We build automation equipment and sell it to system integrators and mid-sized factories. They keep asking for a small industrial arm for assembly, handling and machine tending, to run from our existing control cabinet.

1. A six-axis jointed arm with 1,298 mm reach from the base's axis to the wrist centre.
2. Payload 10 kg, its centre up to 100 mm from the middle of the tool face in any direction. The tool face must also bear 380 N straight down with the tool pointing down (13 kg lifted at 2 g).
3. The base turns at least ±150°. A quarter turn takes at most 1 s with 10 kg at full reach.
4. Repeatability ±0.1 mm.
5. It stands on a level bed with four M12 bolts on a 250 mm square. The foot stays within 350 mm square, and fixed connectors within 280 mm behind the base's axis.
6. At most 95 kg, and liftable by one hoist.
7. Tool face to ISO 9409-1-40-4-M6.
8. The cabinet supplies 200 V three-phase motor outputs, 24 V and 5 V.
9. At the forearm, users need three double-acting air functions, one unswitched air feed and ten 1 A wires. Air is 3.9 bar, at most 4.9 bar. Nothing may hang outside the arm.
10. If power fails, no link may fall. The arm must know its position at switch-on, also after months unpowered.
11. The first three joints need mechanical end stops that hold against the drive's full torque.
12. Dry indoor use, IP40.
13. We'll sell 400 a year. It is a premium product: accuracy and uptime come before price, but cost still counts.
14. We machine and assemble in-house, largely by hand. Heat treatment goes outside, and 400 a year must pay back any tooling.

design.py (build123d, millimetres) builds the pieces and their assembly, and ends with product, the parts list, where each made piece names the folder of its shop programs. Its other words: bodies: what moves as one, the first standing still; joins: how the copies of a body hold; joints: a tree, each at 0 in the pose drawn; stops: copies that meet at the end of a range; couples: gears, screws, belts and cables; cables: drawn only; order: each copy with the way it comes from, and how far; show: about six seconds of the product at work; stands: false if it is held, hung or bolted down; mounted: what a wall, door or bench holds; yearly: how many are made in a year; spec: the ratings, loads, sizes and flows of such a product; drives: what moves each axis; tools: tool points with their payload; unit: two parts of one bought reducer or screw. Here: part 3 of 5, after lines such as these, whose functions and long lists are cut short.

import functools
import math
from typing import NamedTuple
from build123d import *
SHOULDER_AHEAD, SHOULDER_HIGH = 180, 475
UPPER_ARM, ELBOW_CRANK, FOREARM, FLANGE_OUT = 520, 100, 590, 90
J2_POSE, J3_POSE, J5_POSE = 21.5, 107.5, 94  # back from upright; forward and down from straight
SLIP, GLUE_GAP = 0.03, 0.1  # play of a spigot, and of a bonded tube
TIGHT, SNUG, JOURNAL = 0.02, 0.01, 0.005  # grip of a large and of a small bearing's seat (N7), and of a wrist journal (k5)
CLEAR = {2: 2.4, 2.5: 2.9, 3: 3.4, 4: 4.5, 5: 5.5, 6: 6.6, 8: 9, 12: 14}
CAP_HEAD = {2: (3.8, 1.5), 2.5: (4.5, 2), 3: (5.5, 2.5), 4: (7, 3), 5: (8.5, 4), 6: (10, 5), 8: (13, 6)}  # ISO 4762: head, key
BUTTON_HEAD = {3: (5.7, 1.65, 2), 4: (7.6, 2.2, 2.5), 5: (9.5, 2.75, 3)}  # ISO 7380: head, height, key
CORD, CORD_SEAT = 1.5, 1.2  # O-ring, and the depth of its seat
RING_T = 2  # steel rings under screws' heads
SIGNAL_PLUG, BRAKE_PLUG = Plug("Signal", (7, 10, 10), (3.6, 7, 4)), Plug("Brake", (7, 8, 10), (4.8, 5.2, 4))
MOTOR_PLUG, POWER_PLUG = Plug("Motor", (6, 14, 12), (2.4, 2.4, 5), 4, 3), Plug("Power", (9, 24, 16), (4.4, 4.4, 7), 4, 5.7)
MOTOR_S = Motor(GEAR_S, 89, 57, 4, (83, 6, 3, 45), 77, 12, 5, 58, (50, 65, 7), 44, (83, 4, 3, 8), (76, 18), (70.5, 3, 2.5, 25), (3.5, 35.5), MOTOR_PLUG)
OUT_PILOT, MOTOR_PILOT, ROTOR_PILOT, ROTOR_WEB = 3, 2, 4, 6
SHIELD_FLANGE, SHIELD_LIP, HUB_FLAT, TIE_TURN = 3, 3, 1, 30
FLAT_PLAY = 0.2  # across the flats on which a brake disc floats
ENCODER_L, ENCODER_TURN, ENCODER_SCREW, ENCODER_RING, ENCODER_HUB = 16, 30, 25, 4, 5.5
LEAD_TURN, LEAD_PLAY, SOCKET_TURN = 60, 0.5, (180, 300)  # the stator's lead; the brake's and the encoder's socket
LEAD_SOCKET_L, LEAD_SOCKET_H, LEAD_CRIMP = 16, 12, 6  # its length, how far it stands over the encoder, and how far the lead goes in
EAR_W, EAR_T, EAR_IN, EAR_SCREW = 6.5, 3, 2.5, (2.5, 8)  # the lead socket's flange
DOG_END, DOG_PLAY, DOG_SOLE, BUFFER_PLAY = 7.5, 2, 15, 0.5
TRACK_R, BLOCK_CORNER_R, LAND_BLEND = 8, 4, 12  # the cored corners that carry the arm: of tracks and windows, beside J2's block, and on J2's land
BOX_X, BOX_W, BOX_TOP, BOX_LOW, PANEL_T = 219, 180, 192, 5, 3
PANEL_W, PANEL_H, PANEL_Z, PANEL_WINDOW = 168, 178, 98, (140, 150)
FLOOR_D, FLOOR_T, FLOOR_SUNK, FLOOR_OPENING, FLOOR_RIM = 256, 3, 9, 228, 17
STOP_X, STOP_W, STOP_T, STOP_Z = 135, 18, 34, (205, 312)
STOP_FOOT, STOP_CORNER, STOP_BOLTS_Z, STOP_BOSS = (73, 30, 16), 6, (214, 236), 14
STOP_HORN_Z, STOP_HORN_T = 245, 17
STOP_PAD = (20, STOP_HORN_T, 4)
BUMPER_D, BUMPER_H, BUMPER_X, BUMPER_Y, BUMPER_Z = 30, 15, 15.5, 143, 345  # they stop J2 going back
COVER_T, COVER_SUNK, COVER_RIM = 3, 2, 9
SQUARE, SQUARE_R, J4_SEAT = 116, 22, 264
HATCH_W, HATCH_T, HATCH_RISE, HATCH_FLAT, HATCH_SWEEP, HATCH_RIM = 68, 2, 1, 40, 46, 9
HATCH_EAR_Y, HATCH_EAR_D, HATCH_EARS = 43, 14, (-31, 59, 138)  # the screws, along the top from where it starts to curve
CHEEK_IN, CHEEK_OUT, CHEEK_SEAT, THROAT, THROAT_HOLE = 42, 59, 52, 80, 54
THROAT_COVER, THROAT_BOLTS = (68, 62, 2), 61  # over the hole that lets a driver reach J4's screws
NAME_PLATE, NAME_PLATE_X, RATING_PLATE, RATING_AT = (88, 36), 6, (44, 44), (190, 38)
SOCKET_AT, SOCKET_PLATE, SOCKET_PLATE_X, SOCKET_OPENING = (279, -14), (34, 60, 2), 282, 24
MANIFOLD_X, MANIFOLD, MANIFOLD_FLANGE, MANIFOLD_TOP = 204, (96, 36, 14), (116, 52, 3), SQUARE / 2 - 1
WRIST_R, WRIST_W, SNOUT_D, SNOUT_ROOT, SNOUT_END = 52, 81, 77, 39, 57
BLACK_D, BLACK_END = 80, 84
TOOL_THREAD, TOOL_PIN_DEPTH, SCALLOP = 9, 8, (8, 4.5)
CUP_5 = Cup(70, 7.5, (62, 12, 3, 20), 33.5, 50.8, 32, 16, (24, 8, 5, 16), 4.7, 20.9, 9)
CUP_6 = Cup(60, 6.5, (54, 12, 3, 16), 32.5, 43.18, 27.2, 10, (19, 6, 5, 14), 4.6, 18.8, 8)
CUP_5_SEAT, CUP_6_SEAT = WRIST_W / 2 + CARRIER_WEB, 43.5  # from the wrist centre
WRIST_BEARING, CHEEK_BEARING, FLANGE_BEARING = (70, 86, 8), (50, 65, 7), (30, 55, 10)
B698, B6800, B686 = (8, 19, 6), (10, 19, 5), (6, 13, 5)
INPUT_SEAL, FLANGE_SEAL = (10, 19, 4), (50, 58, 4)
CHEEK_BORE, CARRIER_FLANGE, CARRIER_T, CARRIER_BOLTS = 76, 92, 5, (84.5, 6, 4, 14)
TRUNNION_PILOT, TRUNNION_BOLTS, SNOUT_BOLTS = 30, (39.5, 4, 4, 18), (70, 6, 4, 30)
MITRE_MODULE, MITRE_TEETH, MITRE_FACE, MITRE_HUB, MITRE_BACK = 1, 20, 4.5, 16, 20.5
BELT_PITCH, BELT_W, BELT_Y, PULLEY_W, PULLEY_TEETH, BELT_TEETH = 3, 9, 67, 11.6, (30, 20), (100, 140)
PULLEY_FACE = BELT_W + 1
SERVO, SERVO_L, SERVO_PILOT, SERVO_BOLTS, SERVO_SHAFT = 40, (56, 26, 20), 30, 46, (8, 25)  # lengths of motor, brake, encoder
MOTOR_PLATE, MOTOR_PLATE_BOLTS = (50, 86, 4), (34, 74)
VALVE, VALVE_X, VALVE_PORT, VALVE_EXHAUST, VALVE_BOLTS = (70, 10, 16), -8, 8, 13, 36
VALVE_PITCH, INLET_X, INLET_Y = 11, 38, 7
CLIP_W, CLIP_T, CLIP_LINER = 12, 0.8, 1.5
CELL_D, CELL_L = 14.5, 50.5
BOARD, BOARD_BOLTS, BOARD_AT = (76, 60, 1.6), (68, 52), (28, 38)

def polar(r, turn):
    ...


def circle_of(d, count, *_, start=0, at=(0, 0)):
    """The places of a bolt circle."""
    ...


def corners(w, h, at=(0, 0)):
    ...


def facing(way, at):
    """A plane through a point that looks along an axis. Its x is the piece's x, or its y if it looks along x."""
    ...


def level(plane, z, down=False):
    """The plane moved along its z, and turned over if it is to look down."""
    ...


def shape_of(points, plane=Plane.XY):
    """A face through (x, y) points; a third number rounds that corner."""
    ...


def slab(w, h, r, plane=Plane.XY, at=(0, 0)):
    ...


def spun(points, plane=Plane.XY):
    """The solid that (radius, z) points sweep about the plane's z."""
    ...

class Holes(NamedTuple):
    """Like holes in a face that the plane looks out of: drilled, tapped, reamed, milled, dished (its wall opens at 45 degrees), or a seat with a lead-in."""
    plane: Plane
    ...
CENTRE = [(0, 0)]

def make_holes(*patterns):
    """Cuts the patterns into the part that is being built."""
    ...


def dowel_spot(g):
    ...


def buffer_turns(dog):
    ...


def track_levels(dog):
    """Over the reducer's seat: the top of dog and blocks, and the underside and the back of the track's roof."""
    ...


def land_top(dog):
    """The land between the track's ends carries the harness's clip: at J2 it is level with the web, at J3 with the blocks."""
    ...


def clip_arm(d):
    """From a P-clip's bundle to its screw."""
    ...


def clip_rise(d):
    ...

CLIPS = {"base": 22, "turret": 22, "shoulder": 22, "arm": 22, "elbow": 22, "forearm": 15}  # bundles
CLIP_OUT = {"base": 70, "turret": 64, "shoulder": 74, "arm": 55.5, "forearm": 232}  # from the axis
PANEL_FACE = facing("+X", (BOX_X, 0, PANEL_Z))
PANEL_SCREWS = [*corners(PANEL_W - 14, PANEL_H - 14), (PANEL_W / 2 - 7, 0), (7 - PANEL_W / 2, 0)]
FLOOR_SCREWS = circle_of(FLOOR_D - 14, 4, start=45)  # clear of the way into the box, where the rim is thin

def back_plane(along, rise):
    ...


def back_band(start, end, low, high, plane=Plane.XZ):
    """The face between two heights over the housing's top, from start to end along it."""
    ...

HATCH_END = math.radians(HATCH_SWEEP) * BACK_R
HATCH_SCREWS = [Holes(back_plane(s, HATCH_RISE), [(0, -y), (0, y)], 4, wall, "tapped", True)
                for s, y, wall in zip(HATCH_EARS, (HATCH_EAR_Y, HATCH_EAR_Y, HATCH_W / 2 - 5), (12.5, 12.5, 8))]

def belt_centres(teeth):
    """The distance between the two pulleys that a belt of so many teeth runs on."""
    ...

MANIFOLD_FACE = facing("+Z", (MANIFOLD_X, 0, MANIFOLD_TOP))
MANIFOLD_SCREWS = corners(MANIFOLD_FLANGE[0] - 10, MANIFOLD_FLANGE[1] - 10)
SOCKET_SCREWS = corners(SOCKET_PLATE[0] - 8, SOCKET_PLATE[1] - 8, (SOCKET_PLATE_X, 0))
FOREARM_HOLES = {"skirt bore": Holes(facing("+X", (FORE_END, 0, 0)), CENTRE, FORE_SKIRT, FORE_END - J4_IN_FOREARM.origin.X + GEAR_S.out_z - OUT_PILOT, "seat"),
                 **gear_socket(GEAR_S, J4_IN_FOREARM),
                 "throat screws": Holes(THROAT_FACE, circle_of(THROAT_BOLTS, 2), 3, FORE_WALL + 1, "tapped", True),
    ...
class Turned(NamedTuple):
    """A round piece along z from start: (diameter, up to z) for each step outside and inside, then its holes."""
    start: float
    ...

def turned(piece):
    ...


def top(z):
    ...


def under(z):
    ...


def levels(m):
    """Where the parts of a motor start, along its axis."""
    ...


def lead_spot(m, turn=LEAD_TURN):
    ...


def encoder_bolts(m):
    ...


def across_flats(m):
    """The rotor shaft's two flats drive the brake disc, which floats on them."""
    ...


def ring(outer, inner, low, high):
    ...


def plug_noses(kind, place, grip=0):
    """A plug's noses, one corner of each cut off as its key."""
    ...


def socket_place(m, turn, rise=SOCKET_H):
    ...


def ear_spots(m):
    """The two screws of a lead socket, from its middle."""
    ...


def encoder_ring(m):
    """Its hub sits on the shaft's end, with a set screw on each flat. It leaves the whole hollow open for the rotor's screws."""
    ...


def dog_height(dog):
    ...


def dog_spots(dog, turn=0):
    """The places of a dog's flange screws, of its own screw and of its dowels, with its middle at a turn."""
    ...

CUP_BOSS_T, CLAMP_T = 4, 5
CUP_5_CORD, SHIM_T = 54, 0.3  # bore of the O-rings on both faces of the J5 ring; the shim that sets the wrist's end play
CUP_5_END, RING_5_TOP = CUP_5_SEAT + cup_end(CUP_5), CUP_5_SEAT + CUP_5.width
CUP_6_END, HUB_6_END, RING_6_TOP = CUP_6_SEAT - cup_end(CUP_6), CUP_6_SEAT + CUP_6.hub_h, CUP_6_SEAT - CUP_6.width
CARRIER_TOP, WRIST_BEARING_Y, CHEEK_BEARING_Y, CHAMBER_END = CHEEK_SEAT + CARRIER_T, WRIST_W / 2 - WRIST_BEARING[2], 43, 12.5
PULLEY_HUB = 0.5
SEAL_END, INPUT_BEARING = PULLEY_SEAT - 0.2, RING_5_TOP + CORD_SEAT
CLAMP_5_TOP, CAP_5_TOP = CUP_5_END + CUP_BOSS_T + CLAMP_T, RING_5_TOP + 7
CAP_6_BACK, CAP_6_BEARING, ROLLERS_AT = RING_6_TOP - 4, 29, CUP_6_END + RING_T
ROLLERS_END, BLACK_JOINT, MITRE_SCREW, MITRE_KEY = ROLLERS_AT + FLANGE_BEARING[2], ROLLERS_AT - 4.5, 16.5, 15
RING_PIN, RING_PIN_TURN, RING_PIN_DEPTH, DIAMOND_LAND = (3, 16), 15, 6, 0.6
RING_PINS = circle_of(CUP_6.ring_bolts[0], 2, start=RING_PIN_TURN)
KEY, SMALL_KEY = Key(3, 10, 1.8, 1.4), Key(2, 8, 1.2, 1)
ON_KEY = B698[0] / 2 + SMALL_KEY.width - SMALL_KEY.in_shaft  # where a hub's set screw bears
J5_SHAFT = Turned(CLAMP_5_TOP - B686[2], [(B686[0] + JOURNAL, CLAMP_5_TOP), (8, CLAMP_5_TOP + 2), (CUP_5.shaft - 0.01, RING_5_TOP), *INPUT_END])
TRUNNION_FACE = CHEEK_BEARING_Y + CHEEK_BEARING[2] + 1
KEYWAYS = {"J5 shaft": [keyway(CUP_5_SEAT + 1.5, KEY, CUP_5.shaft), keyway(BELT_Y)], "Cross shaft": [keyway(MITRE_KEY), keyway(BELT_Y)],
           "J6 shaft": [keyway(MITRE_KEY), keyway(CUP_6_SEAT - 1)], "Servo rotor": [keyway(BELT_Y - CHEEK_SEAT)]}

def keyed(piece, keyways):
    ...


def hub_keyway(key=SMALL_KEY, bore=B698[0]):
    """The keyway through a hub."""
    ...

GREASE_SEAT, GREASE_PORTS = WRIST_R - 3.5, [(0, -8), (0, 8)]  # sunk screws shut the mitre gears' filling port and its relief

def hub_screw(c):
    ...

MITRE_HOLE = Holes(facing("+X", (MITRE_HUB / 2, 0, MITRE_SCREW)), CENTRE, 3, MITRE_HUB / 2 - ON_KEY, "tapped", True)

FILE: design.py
def make_mitre_gear():
    """Straight bevel teeth about z; the apex of their cone is the origin."""
    m, cone = MITRE_MODULE, MITRE_MODULE * MITRE_TEETH / math.sqrt(2)
    toe, angle = 1 - MITRE_FACE / cone, math.radians(20)
    on_back = lambda h, f=1: (f * (cone + h) / math.sqrt(2), f * (cone - h) / math.sqrt(2))
    involute = lambda r: math.tan(a := math.acos(min(cone * math.cos(angle) / r, 1))) - a
    flank = [(r, (math.pi * m / 4 + 0.05) / cone + involute(r) - involute(cone)) for r in (cone + k * m for k in (-1.25, -0.8, -0.4, 0, 0.4, 0.8, 1.3))]
    gap = [(r * math.sin(side * a), r * math.cos(a) - cone) for side in (1, -1) for r, a in flank[::side]]
    with BuildPart() as gear:
        revolve(shape_of([(B698[0] / 2, on_back(-1.6 * m, toe)[1]), on_back(-1.6 * m, toe), on_back(m, toe), on_back(m), on_back(MITRE_HUB / math.sqrt(2) - cone),
                          (MITRE_HUB / 2, MITRE_BACK - 0.5), (5.5, MITRE_BACK - 0.5), (5.5, MITRE_BACK), (B698[0] / 2, MITRE_BACK)], Plane.XZ), Axis.Z)
        cutter = Solid.make_loft([Wire.make_polygon([(on_back(h, f)[0], f * y, on_back(h, f)[1]) for y, h in gap]) for f in (toe - 0.05, 1.03)], ruled=True)
        add([Rot(0, 0, 360 * k / MITRE_TEETH) * cutter for k in range(MITRE_TEETH)], mode=Mode.SUBTRACT)
        make_holes(MITRE_HOLE)
        add(hub_keyway(), mode=Mode.SUBTRACT)
    return gear.part


BELT_BACK, BELT_LAND, BELT_TOOTH = 0.8, 0.38, [(0.35, 1.15), (0.65, 0.94), (0.85, 0.55), (0.95, 0)]  # HTD 3M


def pitch_radius(teeth):
    return teeth * BELT_PITCH / math.tau


def pulley_screw(teeth):
    r = pitch_radius(teeth) - BELT_LAND
    return Holes(facing("+X", (r, 0, 0)), CENTRE, 3, r - ON_KEY, "tapped", True)


def make_pulley(teeth):
    """The large one has no outer flange, so that the belt slides on."""
    r, face = pitch_radius(teeth) - BELT_LAND, PULLEY_FACE
    flanges = [-PULLEY_W / 2] if teeth == PULLEY_TEETH[0] else [-PULLEY_W / 2, face / 2]
    with BuildPart() as pulley:
        with BuildSketch(top(-face / 2)):
            Circle(r)
            with PolarLocations(r, teeth):
                SlotOverall(2.6, 2, mode=Mode.SUBTRACT)
            Circle(B698[0] / 2, mode=Mode.SUBTRACT)
        extrude(amount=face)
        add([ring(2 * r + 4.5, B698[0], low, low + (PULLEY_W - face) / 2) for low in flanges])
        add(ring(11, B698[0], -PULLEY_W / 2 - PULLEY_HUB, -PULLEY_W / 2))
        make_holes(pulley_screw(teeth))
        add(hub_keyway(), mode=Mode.SUBTRACT)
    return pulley.part


def make_belt(teeth):
    """Round the large pulley at the origin and the small one on +x."""
    big, small, centres = *map(pitch_radius, PULLEY_TEETH), belt_centres(teeth)
    lean = math.asin((big - small) / centres)
    wrap, run = big * (math.pi / 2 + lean), centres * math.cos(lean)

    def point(s, h):
        """So far along the upper half, and h outside the pitch line."""
        turn = math.pi - min(s, wrap) / big - max(s - wrap - run, 0) / small
        part = min(max(s - wrap, 0) / run, 1)
        r = big + (small - big) * part + h
        return centres * part + r * math.cos(turn), r * math.sin(turn)

    tooth = [(-u, h) for u, h in BELT_TOOTH[::-1]] + BELT_TOOTH
    upper = [point(k * BELT_PITCH + u, -BELT_LAND - h) for k in range(teeth // 2 + 1) for u, h in tooth][4:-4]
    a, b = point(wrap, BELT_BACK), point(wrap + run, BELT_BACK)
    with BuildPart() as belt:
        with BuildSketch():
            with BuildLine():
                Line(a, b)
                ThreePointArc(b, (centres + small + BELT_BACK, 0), (b[0], -b[1]))
                Line((b[0], -b[1]), (a[0], -a[1]))
                ThreePointArc((a[0], -a[1]), (-big - BELT_BACK, 0), a)
            make_face()
            add(shape_of(upper + [(x, -y) for x, y in upper[::-1]]), mode=Mode.SUBTRACT)
        extrude(amount=BELT_W / 2, both=True)
    return belt.part


SERVO_SCREWS, SERVO_FLANGE_T = circle_of(SERVO_BOLTS, 2, start=45), 6
SERVO_SOCKETS = {"power": (MOTOR_PLUG, -40), "brake": (BRAKE_PLUG, -74), "encoder": (SIGNAL_PLUG, -89)}


def servo_block(low, high, bore, use):
    """A length of the servo's square body with its socket, its corners fluted for the screws."""
    kind, socket = SERVO_SOCKETS[use]
    with BuildPart() as block:
        with BuildSketch(top(low)):
            RectangleRounded(SERVO, SERVO, 3)
            with Locations(*circle_of(SERVO_BOLTS + 4, 4, start=45)):
                Circle(6, mode=Mode.SUBTRACT)
            Circle(bore / 2, mode=Mode.SUBTRACT)
        extrude(amount=high - low)
        with Locations((0, SERVO / 2 + 3.5, socket)):
            Box(12, 9, kind.body[1])
        for side in (1, -1):
            add(plug_noses(kind, servo_socket(socket, side)), mode=Mode.SUBTRACT)
    return block.part


def servo_socket(z, side):
    return facing("+X" if side > 0 else "-X", (6 * side, SERVO / 2 + 4.5, z)).location


def make_servo_case():
    with BuildPart() as case:
        add(servo_block(-SERVO_L[0], -SERVO_FLANGE_T, 21, "power"))
        extrude(slab(SERVO, SERVO, 3), -SERVO_FLANGE_T)
        add(ring(SERVO_PILOT, SERVO_SHAFT[0] + 0.2, 0, 2.5))
        make_holes(Holes(top(0), SERVO_SCREWS, CLEAR[4], SERVO_FLANGE_T), Holes(top(0), CENTRE, SERVO_SHAFT[0] + 0.2, SERVO_FLANGE_T))
    return case.part


def make_servo_brake():
    return servo_block(-sum(SERVO_L[:2]), -SERVO_L[0], SERVO_SHAFT[0] + 0.2, "brake")


def make_servo_encoder():
    with BuildPart() as encoder:
        add(servo_block(-sum(SERVO_L), -sum(SERVO_L[:2]), 28, "encoder"))
        with Locations((0, 0, 1 - sum(SERVO_L))):
            Cylinder(14, 2)
    return encoder.part


def make_servo_rotor():
    disc = 10 - sum(SERVO_L)
    rotor = Turned(disc, [(26, disc + 2), (SERVO_SHAFT[0], 0.3 - SERVO_L[0]), (20, -SERVO_FLANGE_T - 0.3), (SERVO_SHAFT[0], SERVO_SHAFT[1])])
    return keyed(rotor, KEYWAYS["Servo rotor"])


MOTOR_PLATE_SLOT = 4
MOTOR_PLATE_HOLES = {"pilot": Holes(top(MOTOR_PLATE[2]), CENTRE, SERVO_PILOT + SLIP, MOTOR_PLATE[2], "milled", True),
                     "motor screws": Holes(top(MOTOR_PLATE[2]), SERVO_SCREWS, 4, MOTOR_PLATE[2], "tapped", True)}


def motor_plate_blank():
    with BuildSketch() as blank:
        RectangleRounded(*MOTOR_PLATE[:2], 4)
        with Locations(*corners(*MOTOR_PLATE_BOLTS)):  # slots to tighten the belt
            SlotCenterToCenter(MOTOR_PLATE_SLOT, CLEAR[4], mode=Mode.SUBTRACT)
        with Locations((MOTOR_PLATE[0] / 2 - 5, 0)):  # for the hook of a spring balance, which sets the belt's tension
            Circle(2, mode=Mode.SUBTRACT)
    return blank.face()


def make_motor_plate():
    with BuildPart() as plate:
        extrude(motor_plate_blank(), MOTOR_PLATE[2])
        make_holes(*MOTOR_PLATE_HOLES.values())
    return plate.part


# ---------------------------------------------------------------- air
VALVE_ROWS, GALLERY_Z = (-VALVE_PITCH, 0, VALVE_PITCH), -7
EXHAUSTS, EXHAUST_GROOVE = (VALVE_X - VALVE_EXHAUST, VALVE_X + VALVE_EXHAUST), (3, 2)  # open at both ends, into the arm
OUTLETS = [(VALVE_X + side * VALVE_PORT, y) for y in VALVE_ROWS for side in (1, -1)] + [(INLET_X, -INLET_Y)]
VALVE_SCREWS = [(VALVE_X + side * VALVE_BOLTS / 2, y) for y in VALVE_ROWS for side in (1, -1)]
GALLERY_ENDS = [facing("+Y", (VALVE_X, MANIFOLD[1] / 2, GALLERY_Z)), facing("+X", (MANIFOLD[0] / 2, VALVE_PITCH / 2, GALLERY_Z))]
MANIFOLD_HOLES = {"flange screws": Holes(top(MANIFOLD_FLANGE[2]), MANIFOLD_SCREWS, CLEAR[3], MANIFOLD_FLANGE[2], through=True),
                  "outlets": Holes(top(MANIFOLD_FLANGE[2]), OUTLETS, 5, 5, "tapped"),
                  "outlet ways": Holes(top(MANIFOLD_FLANGE[2]), OUTLETS, 2.5, MANIFOLD_FLANGE[2] + MANIFOLD[2], through=True),
                  "inlets": Holes(under(-MANIFOLD[2]), [(INLET_X, INLET_Y), (INLET_X, -INLET_Y)], 5, 5, "tapped"),
                  "pressure ways": Holes(under(-MANIFOLD[2]), [(VALVE_X, y) for y in VALVE_ROWS], 2, MANIFOLD[2] + GALLERY_Z, through=True),
                  "valve screws": Holes(under(-MANIFOLD[2]), VALVE_SCREWS, 2, 5, "tapped")}
GALLERIES = [Holes(GALLERY_ENDS[0], CENTRE, 4.2, MANIFOLD[1] / 2 + VALVE_PITCH + 2), Holes(GALLERY_ENDS[1], CENTRE, 4.2, MANIFOLD[0] / 2 - VALVE_X + 1)]
GALLERY_PLUGS = [Holes(end, CENTRE, 5, 5.5, "tapped") for end in GALLERY_ENDS]


def make_manifold():
    with BuildPart() as manifold:
        extrude(slab(*MANIFOLD_FLANGE[:2], 5), MANIFOLD_FLANGE[2])
        extrude(slab(*MANIFOLD[:2], 5), -MANIFOLD[2])
        with Locations(*[(x, 0, -MANIFOLD[2]) for x in EXHAUSTS]):
            Box(EXHAUST_GROOVE[0], MANIFOLD[1], EXHAUST_GROOVE[1], align=(Align.CENTER, Align.CENTER, Align.MIN), mode=Mode.SUBTRACT)
        make_holes(*MANIFOLD_HOLES.values(), *GALLERIES, *GALLERY_PLUGS)
    return manifold.part


def make_valve():
    """Its ported face lies on z = 0, and it hangs below."""
    with BuildPart() as valve:
        Box(VALVE_BOLTS + 8, *VALVE[1:], align=(Align.CENTER, Align.CENTER, Align.MAX))
        with Locations((0, 0, -1)):  # the two coils
            Box(VALVE[0], VALVE[1] - 0.6, VALVE[2] - 2, align=(Align.CENTER, Align.CENTER, Align.MAX))
        make_holes(Holes(top(0), [(-VALVE_BOLTS / 2, 0), (VALVE_BOLTS / 2, 0)], CLEAR[2], VALVE[2]), Holes(top(0), [(x, 0) for x in (-VALVE_EXHAUST, -VALVE_PORT, 0, VALVE_PORT, VALVE_EXHAUST)], 2, 5))
    return valve.part


def fitting(thread, thread_l, flats, hex_h, nose, bore):
    """A hexagon on z = 0 with its thread below, a round nose (diameter, top) above, and a way through."""
    with BuildPart() as part:
        with BuildSketch():
            RegularPolygon(flats / 2, 6, major_radius=False)
        extrude(amount=hex_h)
        Cylinder(thread / 2, thread_l, align=(Align.CENTER, Align.CENTER, Align.MAX))
        if nose:
            Cylinder(nose[0] / 2, nose[1], align=(Align.CENTER, Align.CENTER, Align.MIN))
        if bore:
            Hole(bore / 2)
    return part.part


AIR_TUBE, FITTING_H, INLET_L, USER_SOCKET_L, USER_SOCKET_H = 4, 17, 20, 12, 14


def make_push_in_fitting():
    with BuildPart() as part:
        add(fitting(5, 4, 9, 4, (8.8, FITTING_H), 2.5))
        make_holes(Holes(top(FITTING_H), CENTRE, AIR_TUBE, 13))
    return part.part


def make_gallery_plug():
    return make_set_screw(5, 4)


def make_port_plug():
    return fitting(5, 4, 7, 3, None, 0)


def make_air_inlet():
    with BuildPart() as part:
        add(fitting(16, INLET_L, 19, 14, None, 3))
        make_holes(Holes(top(14), CENTRE, 13.16, 10), Holes(under(-INLET_L), CENTRE, AIR_TUBE, 14))  # G 1/4 outside, the tube inside
    return part.part


def make_user_socket():
    with BuildPart() as part:
        add(fitting(16, USER_SOCKET_L, 19, 3, (18, USER_SOCKET_H - 5), 0))
        add(turned(Turned(USER_SOCKET_H - 7, [(21, USER_SOCKET_H)])))  # its screwed dust cap
    return part.part


# ---------------------------------------------------------------- sheet pieces, stop and board
MAIN_AT, MAIN_SHELL, MAIN_FLANGE, MAIN_BOLTS, MAIN_BACK = (38, -42), 50.8, 57.2, 44.5, 16  # MS 3102 shell 32, insert 32-7
ENCODER_AT, ENCODER_SHELL, ENCODER_FLANGE, ENCODER_BOLTS = (-13, -22), 23, 25, 19.8  # M23, 17 poles
SOCKET_FLANGE_T = 3
USER_AT, AIR_AT, EARTH_AT = (-22, -56), [(-55, -34), (-55, -60)], (18, -2)
CELLS_AT = [(-42, 62), (-42, 32), (-42, 2)]
BOARD_POSTS = corners(*BOARD_BOLTS, BOARD_AT)
MAIN_SCREWS, CELL_SCREWS = corners(MAIN_BOLTS, MAIN_BOLTS, MAIN_AT), [(x, y - clip_arm(CELL_D)) for x, y in CELLS_AT]
ENCODER_SOCKET_SCREWS = corners(ENCODER_BOLTS, ENCODER_BOLTS, ENCODER_AT)
# The shells of both sockets lie on bare seats of the panel, and their screws are tapped into it.
PANEL_TAPS = [Holes(top(PANEL_T), spots, m, PANEL_T, "tapped", True) for m, spots in ((3, BOARD_POSTS), (2.5, ENCODER_SOCKET_SCREWS), (4, MAIN_SCREWS), (5, [EARTH_AT]))]
FLOOR_POST = Holes(top(FLOOR_T), [(CLIP_OUT["base"], -clip_arm(CLIPS["base"]))], CLEAR[5], FLOOR_T)


def pierced(face, *holes):
    """A blank with round holes: (diameter, places)."""
    with BuildSketch() as blank:
        add(face)
        for d, spots in holes:
            with Locations(*spots):
                Circle(d / 2, mode=Mode.SUBTRACT)
    return blank.face()


def panel_blank():
    return pierced(slab(PANEL_W, PANEL_H, 6), (CLEAR[4], PANEL_SCREWS), (CLEAR[5], CELL_SCREWS), (MAIN_SHELL - 1.5, [MAIN_AT]), (ENCODER_SHELL - 3, [ENCODER_AT]), (16.4, [USER_AT, *AIR_AT]))


def floor_blank():
    return pierced(Face(Wire.make_circle(FLOOR_D / 2)), (CLEAR[4], FLOOR_SCREWS), (FLOOR_POST.d, FLOOR_POST.spots))


def make_panel():
    with BuildPart() as panel:
        extrude(panel_blank(), PANEL_T)
        make_holes(*PANEL_TAPS)
    return panel.part


def make_floor_plate():
    with BuildPart() as plate:
        extrude(floor_blank(), FLOOR_T)
    return plate.part


def make_throat_cover():
    with BuildPart() as cover:
        extrude(pierced(slab(*THROAT_COVER[:2], 8), (CLEAR[3], FOREARM_HOLES["throat screws"].spots)), THROAT_COVER[2])
    return cover.part


def make_socket_plate():
    with BuildPart() as plate:
        extrude(pierced(slab(*SOCKET_PLATE[:2], 5, at=(SOCKET_PLATE_X, 0)), (CLEAR[3], SOCKET_SCREWS), (16.4, [SOCKET_AT])), SOCKET_PLATE[2])
    return plate.part


def make_j4_cover():
    with BuildPart() as cover:
        extrude(back_band(-HATCH_FLAT, HATCH_END, HATCH_RISE, HATCH_RISE + HATCH_T), HATCH_W / 2, both=True)
        for s in HATCH_EARS[:2]:
            with BuildPart(mode=Mode.ADD):
                extrude(slab(HATCH_EAR_D, 2 * HATCH_EAR_Y + HATCH_EAR_D, HATCH_EAR_D / 2 - 0.1, back_plane(s, -2)), 8)
                extrude(back_band(-HATCH_FLAT, HATCH_END, HATCH_RISE, HATCH_RISE + HATCH_T), SQUARE / 2, both=True, mode=Mode.INTERSECT)
        make_holes(*[Holes(level(h.plane, HATCH_T + 1), h.spots, CLEAR[4], HATCH_T + 2) for h in HATCH_SCREWS])
    return cover.part


LABEL_T = 0.6


def name_plate_blank():
    return slab(*NAME_PLATE, NAME_PLATE[1] / 2 - 2)


def rating_plate_blank():
    return slab(*RATING_PLATE, 2)


def make_name_plate():
    with BuildPart() as plate:
        extrude(name_plate_blank(), LABEL_T)
    return plate.part


def make_rating_plate():
    with BuildPart() as plate:
        extrude(rating_plate_blank(), LABEL_T)
    return plate.part


STOP_L, STOP_HORN = STOP_Z[1] - STOP_Z[0], STOP_HORN_Z - STOP_Z[0]
STOP_HOLES = Holes(top(STOP_FOOT[2]), [(z - STOP_Z[0], 0) for z in STOP_BOLTS_Z], CLEAR[8], STOP_FOOT[2], through=True)


def stop_horn():
    return slab(STOP_L - STOP_HORN, STOP_W, 2, at=((STOP_L + STOP_HORN) / 2, 0))


def stop_foot():
    return slab(*STOP_FOOT[:2], STOP_CORNER, at=(STOP_FOOT[0] / 2, 0))


def make_stop_block():
    """It lies along x in its pocket; the horn stands clear of the column and of the turret's skirt."""
    with BuildPart() as block:
        extrude(stop_foot(), STOP_FOOT[2])
        extrude(top(STOP_FOOT[2]) * stop_horn(), STOP_T - STOP_FOOT[2])
        with Locations((STOP_FOOT[0], 0, 0)):
            Box(STOP_L, 2 * STOP_W, STOP_T - STOP_HORN_T, align=(Align.MIN, Align.CENTER, Align.MIN), mode=Mode.SUBTRACT)
        make_holes(STOP_HOLES)
    return block.part


def make_stop_pad():
    with BuildPart() as pad:
        extrude(slab(*STOP_PAD[:2], 1), STOP_PAD[2])
    return pad.part


BOARD_CELLS = [(-27, y) for y in (16.5, 5.5, -5.5, -16.5)]  # the fourth is the spare
BOARD_ENCODERS = [(x, y) for y in (20, 10, 0) for x in (-2, 18)]
BOARD_MAIN, BOARD_PLUG_H = (8, -21), 8


def make_junction_board():
    with BuildPart() as board:
        extrude(pierced(slab(*BOARD[:2], 2), (3.2, corners(*BOARD_BOLTS))), BOARD[2])
    return board.part


# ---------------------------------------------------------------- standard parts
def screw_with(head, m, length, key, socket):
    with BuildPart() as screw:
        revolve(shape_of([(0, -length), (0.38 * m, -length), (m / 2, 0.12 * m - length), (m / 2, 0), *head], Plane.XZ), Axis.Z)
        with BuildSketch(top(head[-1][1])):
            RegularPolygon(key / 2, 6, major_radius=False)
        extrude(amount=-socket, mode=Mode.SUBTRACT)
    return screw.part


def make_cap_screw(m, length):
    d, key = CAP_HEAD[m]
    return screw_with([(d / 2, 0), (d / 2, 0.9 * m), (0.45 * d, m), (0, m)], m, length, key, 0.55 * m)


def make_button_screw(m, length):
    d, h, key = BUTTON_HEAD[m]
    return screw_with([(d / 2, 0), (d / 2, 0.15 * h), (0.45 * d, 0.4 * h), (0.34 * d, 0.76 * h), (0.22 * d, h), (0, h)], m, length, key, 0.6 * h)


def make_set_screw(m, length):
    return screw_with([(0, 0)], m, length, m / 2, 0.4 * length)


def make_post(m, length, stud):
    with BuildPart() as post:
        add(fitting(m, stud, CAP_HEAD[m][0] // 1, length, None, 0))
        make_holes(post_thread(m, length))
    return post.part


def post_thread(m, length):
    return Holes(top(length), CENTRE, m, 7, "tapped", True)


def make_nut(m, flats, height):
    with BuildPart() as nut:
        with BuildSketch():
            RegularPolygon(flats / 2, 6, major_radius=False)
            Circle(m / 2, mode=Mode.SUBTRACT)
        extrude(amount=height)
    return nut.part


WASHER_T = 0.8


def make_washer():
    return ring(9, 4.3, 0, WASHER_T)


def make_hub_washer():
    return ring(9, 3.2, 0, WASHER_T)


def make_dowel(d, length):
    return turned(Turned(0, [(d, length)]))


def make_diamond_pin():
    """Its round shank is at the top. The head is relieved along x, and bears on a land at each end of y."""
    d, length = RING_PIN
    head, x, y = length - RING_PIN_DEPTH, DIAMOND_LAND / 2, math.sqrt((d - SLIP) ** 2 - DIAMOND_LAND ** 2) / 2
    with BuildPart() as pin:
        add(turned(Turned(0, [(d - SLIP, head), (d + SNUG, length)])))
        with BuildSketch():
            Circle(d)
            Polygon((-x, -y), (x, -y), (d / 3, 0), (x, y), (-x, y), (-d / 3, 0), align=None, mode=Mode.SUBTRACT)
            Rectangle(DIAMOND_LAND, 2 * d, mode=Mode.SUBTRACT)
        extrude(amount=head, mode=Mode.SUBTRACT)
    return pin.part


def make_shaft_seal(size):
    """A lip seal, its open side up."""
    bore, outer, width = size
    r, h = bore / 2, (outer - bore) / 2
    case = [(0.93, 0), (1, 0.1), (1, 0.9), (0.93, 1), (0.76, 1), (0.72, 0.95), (0.72, 0.28)]
    lip = [(0.3, 0.28), (0.25, 0.42), (0.4, 0.56), (0.4, 0.88), (0.3, 0.95), (0.23, 0.95), (0, 0.72), (0.12, 0.28), (0.22, 0)]
    return spun([(r + a * h, b * width) for a, b in case] + [(r + a * width, b * width) for a, b in lip])


def make_o_ring(bore):
    return Solid.make_torus((bore + CORD) / 2, CORD / 2)


def make_bearing_ring(size, inner):
    """One ring of a bearing; the row of balls or rollers of a large one is drawn as a ridge on its inner ring."""
    bore, outer, width = size
    if bore < 20:
        split_at = bore + 0.32 * (outer - bore)
        return ring(split_at, bore, 0, width) if inner else ring(outer, split_at + 0.5, 0, width)
    r, ridge = (bore + outer) / 4 + (-0.5 if inner else -0.2), width / 4
    far = bore / 2 if inner else outer / 2
    return spun([(far, 0), (r, 0), (r, width / 2 - ridge), (r + ridge, width / 2), (r, width / 2 + ridge), (r, width), (far, width)])


def make_clip(d):
    """A rubber-lined P-clip: the bundle runs along y over the origin, and the screw stands on +x."""
    rise, end = clip_rise(d), clip_arm(d) + 6
    with BuildPart() as clip:
        with BuildSketch(Plane.XZ):
            with Locations((0, rise)):
                Circle(rise)
            Rectangle(end, 2 * CLIP_T, align=(Align.MIN, Align.MIN))
            with Locations((0, rise)):
                Circle(d / 2, mode=Mode.SUBTRACT)
        extrude(amount=CLIP_W / 2, both=True)
        make_holes(Holes(top(2 * CLIP_T), [(clip_arm(d), 0)], 5.3, 2 * CLIP_T))
    return clip.part


def make_ring_terminal():
    with BuildPart() as terminal:
        add(ring(10, 5.3, 0, WASHER_T))
        with Locations((4, 0, 0)):
            Box(5, 4, WASHER_T, align=(Align.MIN, Align.CENTER, Align.MIN))
        with Locations((8, 0, 0)):
            Box(7, 4, 4, align=(Align.MIN, Align.CENTER, Align.MIN))
    return terminal.part


def make_cell():
    return turned(Turned(-CELL_L / 2, [(CELL_D, CELL_L / 2 - 1.5), (5, CELL_L / 2)]))


def flanged_socket(flange, bolts, m, shell, pins):
    """A circular socket on a square flange; pins are (diameter, circle, count)."""
    with BuildPart() as socket:
        extrude(pierced(slab(flange, flange, 2.5), (CLEAR[m], corners(bolts, bolts))), SOCKET_FLANGE_T)
        add(turned(Turned(-MAIN_BACK, [(shell - 3.5, 0), (shell, 22)])))
        make_holes(Holes(top(22), CENTRE, shell - 5, 14))
        for d, circle, count in pins:
            with Locations((0, 0, 13)), PolarLocations(circle / 2, count):
                Cylinder(d / 2, 10)
    return socket.part


def make_main_socket():
    return flanged_socket(MAIN_FLANGE, MAIN_BOLTS, 4, MAIN_SHELL, [(2.4, 0, 1), (2.4, 13, 6), (1.6, 26, 12), (1.6, 37, 16)])


def make_encoder_socket():
    return flanged_socket(ENCODER_FLANGE, ENCODER_BOLTS, 2.5, ENCODER_SHELL, [(1, 0, 1), (1, 7, 5), (1, 13.5, 11)])


BUMPER_SUNK = 8


def make_bumper():
    return turned(Turned(0, [(BUMPER_D, BUMPER_H)], [(CLEAR[8], BUMPER_H - BUMPER_SUNK), (14, BUMPER_H)]))


# ---------------------------------------------------------------- where every copy stands, and how it gets there
UPPER = Pos(-SHOULDER_AHEAD, 0, SHOULDER_HIGH) * Rot(0, J2_POSE, 0)
ELBOW = UPPER * Pos(0, 0, UPPER_ARM) * Rot(0, 90 - J3_POSE, 0)
FORE = ELBOW * Pos(-FOREARM, 0, ELBOW_CRANK)
WRIST = FORE * Rot(0, 90 - J5_POSE, 0)
WORLD, OVER = Location(), Rot(180, 0, 0)
PLACES, BODIES, JOINS, SOCKETS, MOTOR_LEADS = {}, {"base": []}, [], {}, []


def on(frame, plane, z=0):
    return frame * plane.location * Pos(0, 0, z)


def toward(place, way=(0, 0, 1)):
    """A direction of a place, in the robot's frame."""
    return (place * Pos(*way)).position - place.position


def book(piece, body, *places):
    """Enters copies of a piece on a body, and gives their names."""
    known = PLACES.setdefault(piece, [])
    names = [f"{piece}-{len(known) + k + 1}" for k in range(len(places))]
    known.extend(places)
    BODIES.setdefault(body, []).extend(names)
    return names


class Bench:
    """Steps of the assembly in their order; a bench with a name builds a group aside."""

    def __init__(self, name=None):
        self.name, self.steps = name, []

    def bring(self, copies, place, side=1, travel=60):
        """The copies come along the z of a place, from above or from below."""
        self.steps.append({"put": copies, "from": list(toward(place) * side), "travel": travel} if self.steps else {"put": copies})
        return copies[0]

    def put(self, piece, body, *places, side=1, travel=60, join=None):
        copies = book(piece, body, *places)
        if join:
            JOINS.extend([copy, *join] for copy in copies)
        return self.bring(copies, places[0], side, travel)

    def screw(self, m, length, body, face, spots, kind="Screw", clear=10):
        self.put(f"{kind} M{m}x{length}", body, *[face * Pos(x, y, 0) for x, y in spots], travel=length + clear)

    def bolt(self, bolts, body, face, start=0, clear=10):
        self.screw(*bolts[2:], body, face, circle_of(*bolts, start=start), clear=clear)

    def set_screw(self, length, body, frame, hole, tip):
        """Its tip bears on the shaft, so far from the axis."""
        mouth = hole.plane.origin.dot(hole.plane.z_dir)
        self.screw(3, length, body, on(frame, hole.plane, tip + length - mouth), CENTRE, "Set screw")

    def key(self, shaft, which, body, frame):
        key, floor = KEYWAYS[shaft.rpartition("-")[0]][which]
        self.put("Key" if key is KEY else "Small key", body, on(frame, floor), travel=10, join=(shaft, "press"))

    def plug(self, kind, use, body, place, socket):
        self.put(f"{kind.name} plug", body, place, travel=20, join=(socket, "press"))  # it latches
        SOCKETS[use] = body, place * Pos(0, 0, kind.body[2])

    def seal(self, size, body, place, housing):
        """Pressed in flush, its lip toward the grease."""
        self.put("Shaft seal {}x{}x{}".format(*size), body, place * OVER, side=-1, join=(housing, "press"))

    def bearing(self, size, place, side, housing, shaft):
        """Housing and shaft are each a body with the copy that the ring is pressed in or on."""
        name = "Bearing {}x{}x{}".format(*size)
        rings = [book(f"{name} {ring}", body, place)[0] for ring, body in (("outer ring", housing[0]), ("inner ring", shaft[0]))]
        JOINS.extend([ring, seat[1], "press"] for ring, seat in zip(rings, (housing, shaft)) if seat[1])
        self.bring(rings, place, side)
        return rings

    def mount(self, bench, place, side=1, travel=200):
        self.steps.append({"group": bench.name, "steps": bench.steps})
        self.steps.append({"put": ["@" + bench.name], "from": list(toward(place) * side), "travel": travel})


def size_of(m):
    return f"size {m.gear.size}"

def hollow_motor(joint, m, back, fixed, brake):
    """A motor with its brake. Nothing that is bonded in it covers a screw. Gives its bench, and the brake's copy."""
    z, size, rotor, bench, runner = levels(m), size_of(m), f"{joint} rotor", Bench(f"{joint} hollow motor"), Bench(f"{joint} rotor and shield")
    housing = bench.put(f"Motor housing {size}", fixed, back)
    stator = bench.bring(book(f"Stator {size}", fixed, back) + book(f"Windings {size}", fixed, back), back, travel=100)
    JOINS.append([stator, housing, "glue"])
    shaft = runner.put(f"Rotor shaft {size}", rotor, back)
    runner.put(f"Rotor {size}", rotor, back, travel=140, join=(shaft, "glue"))
    outer, _ = runner.bearing(m.bearing, back * Pos(0, 0, z.bearing), 1, (fixed, None), (rotor, shaft))
    runner.put(f"End shield {size}", fixed, back, travel=90, join=(outer, "glue"))
    bench.mount(runner, back, travel=90)
    bench.bolt(m.rear_bolts, fixed, back * Pos(0, 0, z.brake), 45)
    if brake:
        coil = bench.bring(book(f"Brake {size}", fixed, back) + book(f"Brake disc {size}", rotor, back), back, travel=70)
    else:
        coil = bench.put("Encoder spacer", fixed, back)
    bench.bolt(m.brake_bolts, fixed, back * Pos(0, 0, z.encoder))
    bench.put(f"Encoder ring {size}", rotor, back)
    for hole in encoder_ring(m).holes.values():
        bench.set_screw(4, rotor, back, hole, (across_flats(m) - FLAT_PLAY) / 2)
    return bench, coil


def hollow_drive(joint, m, seat, link, fixed, moving, brake=True):
    """Joins reducer, motor and encoder on the bench. The motor comes off again in one piece: its tie screws are
    driven from outside, and the rotor's through the hollow shaft. The link's frame clocks the output."""
    g, z, size, rotor, bench = m.gear, levels(m), size_of(m), f"{joint} rotor", Bench(f"{joint} drive")
    back = seat * Pos(0, 0, -g.depth) * OVER
    parts = [book(f"{joint} reducer {part}", body, place)[0] for part, body, place in (("housing", fixed, seat), ("output", moving, link), ("input", rotor, seat))]
    bench.bring(parts, seat)
    motor, coil = hollow_motor(joint, m, back, fixed, brake)
    bench.mount(motor, back, travel=40)
    bench.bolt(m.tie_bolts, fixed, back * Pos(0, 0, z.brake), TIE_TURN, clear=z.end - z.brake)
    bench.bolt(g.in_bolts, rotor, back * Pos(0, 0, g.in_z + ROTOR_WEB), clear=z.end)
    case = bench.bring(book(f"Encoder {size}", fixed, back) + book(f"Encoder board {size}", fixed, back), back)
    bench.bolt(encoder_bolts(m), fixed, back * Pos(0, 0, z.end), ENCODER_TURN)
    if m is MOTOR_S:
        bench.put("Tube guide", fixed, back * Pos(0, 0, z.end), join=(case, "press"))
    power = back * socket_place(m, LEAD_TURN, LEAD_SOCKET_H)
    socket = bench.put(f"Lead socket {size}", fixed, power)
    bench.screw(*EAR_SCREW, fixed, power * Pos(0, 0, EAR_T - LEAD_SOCKET_H), ear_spots(m))
    MOTOR_LEADS.append((fixed, m.lead[0], back * Pos(*lead_spot(m), z.brake + 1), power * Pos(0, 0, LEAD_CRIMP - LEAD_SOCKET_L) * OVER))
    bench.plug(m.plug, f"{joint} power", fixed, power, socket)
    bench.plug(SIGNAL_PLUG, f"{joint} encoder", fixed, back * socket_place(m, SOCKET_TURN[1]), case)
    if brake:
        bench.plug(BRAKE_PLUG, f"{joint} brake", fixed, back * socket_place(m, SOCKET_TURN[0]), coil)
    return bench


def seat_drive(bench, joint, m, seat, link, fixed, moving, brake=True, dog=None):
    g, flange = m.gear, seat * Pos(0, 0, m.gear.flange_t)
    (thread, length), spots = g.flange_bolts[2:], circle_of(*g.flange_bolts)
    bench.put(f"O-ring {g.body}x{CORD}", fixed, seat * Pos(0, 0, -CORD_SEAT / 2))
    bench.mount(hollow_drive(joint, m, seat, link, fixed, moving, brake), seat, travel=220)
    if dog:
        through, own, dowels = dog_spots(dog, dog.turn)
        bench.put("Dowel {}x{}".format(*dog.dowels), fixed, *[flange * Pos(x, y, -dog.dowels[1] / 2) for x, y in dowels], join=(f"{joint} reducer housing-1", "press"))
        bench.put(f"Stop dog {size_of(m)}", fixed, flange * Rot(0, 0, dog.turn))
        bench.screw(thread, length + DOG_SOLE, fixed, flange * Pos(0, 0, DOG_SOLE), through, clear=dog_height(dog))
        bench.screw(*dog.own_screw[:2], fixed, flange * Pos(0, 0, DOG_SOLE), own, clear=dog_height(dog))
        spots = sorted(spots, key=lambda spot: math.dist(spot, polar(1, dog.turn)))[dog.screws:]
    bench.screw(thread, length, fixed, flange, spots)


def dowelled(piece, body, place, *sockets):
    """A link with a dowel for each (reducer, seat). It is pressed in on the bench, down to an anvil behind the web, and slips into the reducer's output. Gives the bench, and the link's copy."""
    bench = Bench(f"dowelled {body}")
    casting = bench.put(piece, body, place)
    for g, seat in sockets:
        length = 3 * g.dowel
        bench.put(f"Dowel {g.dowel}x{length}", body, seat * Pos(*dowel_spot(g)[0], g.out_z + g.web - length), side=-1, join=(casting, "press"))
    return bench, casting


def bolt_link(bench, m, link, body, casting, path=None):
    """The screws that hold a link on a reducer's output, and the tube that lines the hollow shaft; a sleeve centres it while its adhesive sets."""
    g = m.gear
    bench.put(f"Screw ring {size_of(m)}", body, link * Pos(0, 0, g.out_z + g.web), travel=250)
    if path:
        bench.steps[-1] = {"put": bench.steps[-1]["put"], "path": path}
    bench.bolt(g.out_bolts, body, link * Pos(0, 0, g.out_z + g.web + RING_T), clear=240)
    bench.put(f"Cable tube {size_of(m)}", body, link, travel=220, join=(casting, "glue"))


def fit_buffers(bench, dog, seat, arm):
    """Each block goes in from the cover's side, between the rim and the sill and down onto its ledge. Adhesive keeps its end on the land."""
    sill, off_land = (track_levels(dog)[2], 0) if dog.buffers == 2 else (land_top(dog) + LAND_BLEND / 2, DOG_PLAY)
    lift, inward = (-BUFFER_PLAY / 2, off_land, sill - dog.gear.out_z + 0.5), dog.wall + 6.5
    for turn in buffer_turns(dog)[:dog.buffers]:
        place = seat * Rot(0, 0, turn) * Pos(dog.track + BUFFER_PLAY, 0, dog.gear.out_z)
        bench.put(f"Buffer size {dog.gear.size}", "upper arm", place, join=(arm, "glue"))
        bench.steps[-1] = {"put": bench.steps[-1]["put"], "path": [list(toward(place, move)) for move in (lift, (-inward, 0, 0), (0, 0, 90))]}


CLIP_AT, POST_STUD = {}, 8
BARREL = Pos(15, 0, 2) * Rot(0, 90, 0)  # where the wire leaves a ring terminal
POSTS = {"base": 30, "turret": 20, "shoulder": 10, "arm": 0, "elbow": 10, "forearm": 30}


def fit_clip(bench, where, body, frame, hole, turn=0, path=None):
    """A P-clip, on a post where it needs one; its bundle runs along the y of the hole's plane, turned so far."""
    d, foot = CLIPS[where], frame * hole.places()[0] * Rot(0, 0, turn)
    clip = foot * Pos(-clip_arm(d), 0, POSTS[where])
    if POSTS[where]:
        bench.put(f"Post M5x{POSTS[where]}", body, foot)
    bench.put(f"P-clip {d} mm", body, clip)
    if path:
        bench.steps[-1] = {"put": bench.steps[-1]["put"], "path": [list(toward(clip, move)) for move in path]}
    bench.screw(5, 8 if POSTS[where] else 10, body, clip * Pos(0, 0, 2 * CLIP_T), [(clip_arm(d), 0)], "Button screw")
    CLIP_AT[where] = (clip * Pos(0, 0, clip_rise(d))).position


def fit_earth(bench, where, body, frame, hole, turn, length=8):
    """A link's own earth: a ring terminal under a screw."""
    foot = frame * hole.places()[0] * Rot(0, 0, turn)
    bench.put("Ring terminal", body, foot)
    bench.screw(5, length, body, foot * Pos(0, 0, WASHER_T), CENTRE, "Button screw")
    SOCKETS[f"{where} earth"] = body, foot * BARREL


def fit_cover(bench, piece, cover, body, face):
    d, bolts, m = cover
    bench.put(piece, body, face * Pos(0, 0, -COVER_SUNK))
    bench.bolt((bolts, 3, m, COVER_T + COVER_RIM - COVER_SUNK), body, face * Pos(0, 0, COVER_T - COVER_SUNK), 90)


def fit_pulley(bench, teeth, body, place):
    bench.put(f"Pulley {teeth} teeth", body, place)
    bench.set_screw(6 if teeth == PULLEY_TEETH[0] else 3, body, place, pulley_screw(teeth), ON_KEY)


def fit_mitre_gear(bench, body, place):
    bench.put("Mitre gear", body, place, side=-1)
    bench.set_screw(3, body, place, MITRE_HOLE, ON_KEY)


FAR, NEAR = facing("+Y", (0, 0, 0)), facing("-Y", (0, 0, 0))


def j6_gear():
    """The tool flange in its bearing and housing, with the cup set and the driven mitre gear."""
    axis, cup, bench, pinion = on(WRIST, under(0)), WRIST * Pos(0, 0, -CUP_6_SEAT), Bench("J6 gear"), Bench("J6 input")
    flange = bench.put("Tool flange", "flange", axis)
    outer, _ = bench.bearing(FLANGE_BEARING, axis * Pos(0, 0, ROLLERS_AT), -1, ("wrist", None), ("flange", flange))
    housing = bench.put("J6 housing", "wrist", axis, join=(outer, "press"))
    bench.seal(FLANGE_SEAL, "wrist", axis * Pos(0, 0, BLACK_END), housing)
    bench.put("J6 retainer", "flange", axis * Pos(0, 0, CUP_6_END), side=-1)
    bench.put("J6 flexspline", "flange", cup)
    clamp = on(axis, under(CUP_6_END - CUP_BOSS_T))
    bench.put("J6 clamp ring", "flange", clamp)
    bench.bolt(CUP_6.boss_bolts, "flange", clamp * Pos(0, 0, RING_T))
    bench.put(f"O-ring {FLANGE_BEARING[1]}x{CORD}", "wrist", axis * Pos(0, 0, BLACK_JOINT + CORD_SEAT / 2), side=-1)
    carrier = bench.put("J6 carrier", "wrist", axis, side=-1)
    for pin, spot in zip(("Dowel {}x{}".format(*RING_PIN), "Diamond pin"), RING_PINS):
        bench.put(pin, "wrist", axis * Pos(*spot, CUP_6_SEAT + RING_PIN_DEPTH - RING_PIN[1]) * Rot(0, 0, RING_PIN_TURN), side=-1, join=(carrier, "press"))
    bench.put("J6 circular spline", "wrist", cup)
    meshed = axis * Rot(0, 0, 180 / MITRE_TEETH + J5_POSE - 90)
    shaft = pinion.put("J6 shaft", "J6 input", meshed)
    hub = meshed * Pos(0, 0, RING_6_TOP)
    pinion.key(shaft, 1, "J6 input", meshed)
    pinion.put("J6 wave generator", "J6 input", hub)
    pinion.set_screw(5, "J6 input", hub, hub_screw(CUP_6), CUP_6.shaft / 2)
    pinion.put("Hub washer", "J6 input", axis * Pos(0, 0, HUB_6_END))
    pinion.screw(3, 8, "J6 input", axis * Pos(0, 0, HUB_6_END + WASHER_T), CENTRE)
    outer, _ = pinion.bearing(B698, axis * Pos(0, 0, CAP_6_BEARING), -1, ("wrist", None), ("J6 input", shaft))
    cap = pinion.put("J6 cap", "wrist", axis, side=-1, join=(outer, "press"))
    pinion.bearing(B698, axis * Pos(0, 0, MITRE_BACK), -1, ("wrist", cap), ("J6 input", shaft))
    pinion.key(shaft, 0, "J6 input", meshed)
    fit_mitre_gear(pinion, "J6 input", meshed)
    bench.mount(pinion, axis, -1, 60)
    bench.bolt(CUP_6.ring_bolts, "wrist", on(axis, under(CAP_6_BACK)))
    return bench


def fit_wrist(line):
    far, near, wrist_far, wrist_near = on(FORE, FAR), on(FORE, NEAR), on(WRIST, FAR) * Rot(0, 0, 22.5), on(WRIST, NEAR)
    bench, cup, axis = Bench("wrist"), Pos(0, 0, CUP_5_SEAT), on(WRIST, under(0))
    housing = bench.put("Wrist housing", "wrist", WRIST)
    _, inner = bench.bearing(WRIST_BEARING, far * Pos(0, 0, WRIST_BEARING_Y), 1, ("wrist", housing), ("forearm", None))
    bench.screw(5, 6, "wrist", on(WRIST, top(GREASE_SEAT)), GREASE_PORTS, "Button screw")
    line.mount(bench, on(FORE, facing("-X", (0, 0, 0))), travel=130)

    line.put("J5 flexspline", "wrist", wrist_far * cup)
    clamp = line.put("J5 clamp ring", "wrist", wrist_far)
    line.bolt(CUP_5.boss_bolts, "wrist", wrist_far * Pos(0, 0, CLAMP_5_TOP))
    _, pilot = line.bearing(B686, far * Pos(0, 0, J5_SHAFT.start), 1, ("wrist", clamp), ("J5 input", None))
    line.put("J5 carrier", "forearm", far, join=(inner, "press"))
    line.bolt(CARRIER_BOLTS, "forearm", far * Pos(0, 0, CARRIER_TOP), 30)
    line.put(f"O-ring {CUP_5_CORD}x{CORD}", "forearm", far * Pos(0, 0, CUP_5_SEAT - CORD_SEAT / 2))
    line.put("J5 circular spline", "forearm", far * cup)
    bench = Bench("J5 input")
    shaft = bench.put("J5 shaft", "J5 input", far, join=(pilot, "press"))
    bench.key(shaft, 0, "J5 input", far)
    hub = on(far, under(RING_5_TOP))
    bench.put("J5 wave generator", "J5 input", hub)
    bench.set_screw(5, "J5 input", hub, hub_screw(CUP_5), CUP_5.shaft / 2)
    line.mount(bench, far, travel=60)
    outer, _ = line.bearing(B6800, far * Pos(0, 0, INPUT_BEARING), 1, ("forearm", None), ("J5 input", shaft))
    line.put(f"O-ring {CUP_5_CORD}x{CORD}", "forearm", far * Pos(0, 0, RING_5_TOP + CORD_SEAT / 2))
    cap = line.put("J5 cap", "forearm", far, join=(outer, "press"))
    line.bolt(CUP_5.ring_bolts, "forearm", far * Pos(0, 0, CAP_5_TOP))
    line.seal(INPUT_SEAL, "forearm", far * Pos(0, 0, SEAL_END), cap)
    line.key(shaft, 1, "J5 input", far)

    bench = Bench("trunnion")
    trunnion = bench.put("Trunnion", "wrist", wrist_near)
    _, inner = bench.bearing(B698, near * Pos(0, 0, MITRE_BACK), -1, ("wrist", trunnion), ("cross shaft", None))
    shaft = bench.put("Cross shaft", "cross shaft", near, travel=80, join=(inner, "press"))
    bench.bearing(B6800, near * Pos(0, 0, INPUT_BEARING), 1, ("wrist", trunnion), ("cross shaft", shaft))
    bench.seal(INPUT_SEAL, "wrist", near * Pos(0, 0, SEAL_END), trunnion)
    for which in (0, 1):
        bench.key(shaft, which, "cross shaft", near)
    fit_mitre_gear(bench, "cross shaft", near)
    line.mount(bench, near, travel=70)
    line.bolt(TRUNNION_BOLTS, "wrist", wrist_near * Pos(0, 0, TRUNNION_FACE), 45)
    outer, _ = line.bearing(CHEEK_BEARING, near * Pos(0, 0, CHEEK_BEARING_Y), 1, ("forearm", None), ("wrist", trunnion))
    line.put("Shim", "forearm", near * Pos(0, 0, CHEEK_BEARING_Y + CHEEK_BEARING[2]))
    line.put("Cheek housing", "forearm", near, join=(outer, "press"))
    line.bolt(CARRIER_BOLTS, "forearm", near * Pos(0, 0, CARRIER_TOP), 30)

    line.put(f"O-ring {CUP_6.ring}x{CORD}", "wrist", axis * Pos(0, 0, SNOUT_END - CORD_SEAT / 2))
    line.mount(j6_gear(), axis, travel=70)
    line.bolt(SNOUT_BOLTS, "wrist", axis * Pos(0, 0, BLACK_END - SCALLOP[1]))


def fit_servo(line, joint, side, servo_x, belt_teeth, driven, turn):
    """A wrist motor on its plate, with both pulleys and the belt."""
    seat, rotor, bench = on(FORE, side, CHEEK_SEAT) * Pos(servo_x, 0, 0), f"{joint} motor", Bench(f"{joint} servo")
    servo, belt = seat * Rot(0, 0, turn), on(FORE, side, BELT_Y)
    parts = [book(f"Servo {part}", body, servo)[0] for part, body in (("case", "forearm"), ("brake", "forearm"), ("encoder", "forearm"), ("rotor", rotor))]
    bench.bring(parts, servo)
    bench.put("Motor plate", "forearm", seat)
    bench.screw(4, 10, "forearm", servo * Pos(0, 0, -SERVO_FLANGE_T) * Rot(180, 0, 0) * Rot(0, 0, -90), SERVO_SCREWS)
    bench.key(parts[3], 0, rotor, servo)
    fit_pulley(bench, PULLEY_TEETH[1], rotor, belt * Pos(servo_x, 0, 0) * Rot(0, 0, turn))
    for (use, (kind, z)), socket in zip(SERVO_SOCKETS.items(), parts):
        bench.plug(kind, f"{joint} {use}", "forearm", servo * servo_socket(z, -1 if turn else 1), socket)
    line.mount(bench, seat, travel=130)
    fit_pulley(line, PULLEY_TEETH[0], driven, belt)
    line.steps.append({"put": book(f"{joint} belt", "forearm", belt), "in_place": "wound"})  # it is laid on slack, and the motor is then drawn back in its slots
    line.put("Washer M4", "forearm", *[seat * Pos(x, y, MOTOR_PLATE[2]) for x, y in corners(*MOTOR_PLATE_BOLTS)])
    line.screw(4, 14, "forearm", seat * Pos(0, 0, MOTOR_PLATE[2] + WASHER_T), corners(*MOTOR_PLATE_BOLTS))


def valve_block():
    face, bench = on(FORE, MANIFOLD_FACE), Bench("valve block")
    below = on(face, under(-MANIFOLD[2]))
    bench.put("Manifold", "forearm", face)
    for end in GALLERY_ENDS:
        bench.put("Gallery plug", "forearm", on(face, end), travel=14)
    bench.put("Valve", "forearm", *[face * Pos(VALVE_X, y, -MANIFOLD[2]) for y in VALVE_ROWS], side=-1)
    bench.screw(2, 20, "forearm", below * Pos(0, 0, VALVE[2]), VALVE_SCREWS)
    for k, y in enumerate((-INLET_Y, INLET_Y)):
        bench.put("Push-in fitting", "forearm", below * Pos(INLET_X, y, 0))
        SOCKETS[f"air {k + 1}"] = "forearm", below * Pos(INLET_X, y, FITTING_H)
    bench.put("Port plug", "forearm", *[face * Pos(x, y, MANIFOLD_FLANGE[2]) for x, y in OUTLETS])
    return bench


PANEL, BOARD_POST = on(WORLD, PANEL_FACE), 10
BOARD_PLACE = PANEL * Pos(*BOARD_AT, -BOARD_POST) * Rot(0, 180, 0)


def inside_panel(x, y, turn=0):
    return PANEL * Pos(x, y, 0) * Rot(0, 0, turn) * OVER


def panel_group():
    bench, outside = Bench("panel"), PANEL * Pos(0, 0, PANEL_T)
    bench.put("Panel", "base", PANEL)
    bench.put("Main socket", "base", outside * Pos(*MAIN_AT, 0))
    bench.screw(4, 10, "base", outside * Pos(0, 0, SOCKET_FLANGE_T), MAIN_SCREWS)
    bench.put("Encoder socket", "base", outside * Pos(*ENCODER_AT, 0))
    bench.screw(2.5, 8, "base", outside * Pos(0, 0, SOCKET_FLANGE_T), ENCODER_SOCKET_SCREWS)
    bench.put("User socket", "base", outside * Pos(*USER_AT, 0))
    bench.put("Air inlet", "base", *[outside * Pos(x, y, 0) for x, y in AIR_AT])
    bench.put("Panel nut", "base", *[inside_panel(*at) for at in (USER_AT, *AIR_AT)])
    bench.screw(5, 10, "base", outside, [EARTH_AT])
    bench.put("Ring terminal", "base", inside_panel(*EARTH_AT))
    bench.put("Nut M5", "base", inside_panel(*EARTH_AT) * Pos(0, 0, WASHER_T))
    for (x, y), spot in zip(CELLS_AT, CELL_SCREWS):
        clip = inside_panel(x, y, -90)
        holder = bench.put("Cell clip", "base", clip)
        bench.screw(5, 10, "base", outside, [spot], "Button screw")
        bench.put("Nut M5", "base", inside_panel(*spot) * Pos(0, 0, 2 * CLIP_T))
        bench.put("Cell", "base", on(clip, facing("-Y", (0, 0, clip_rise(CELL_D)))), side=-1, join=(holder, "clamp"))
    bench.put("Board post", "base", *[inside_panel(*at) for at in BOARD_POSTS])
    bench.put("Junction board", "base", BOARD_PLACE)
    bench.screw(3, 6, "base", BOARD_PLACE * Pos(0, 0, BOARD[2]), corners(*BOARD_BOLTS))
    return bench
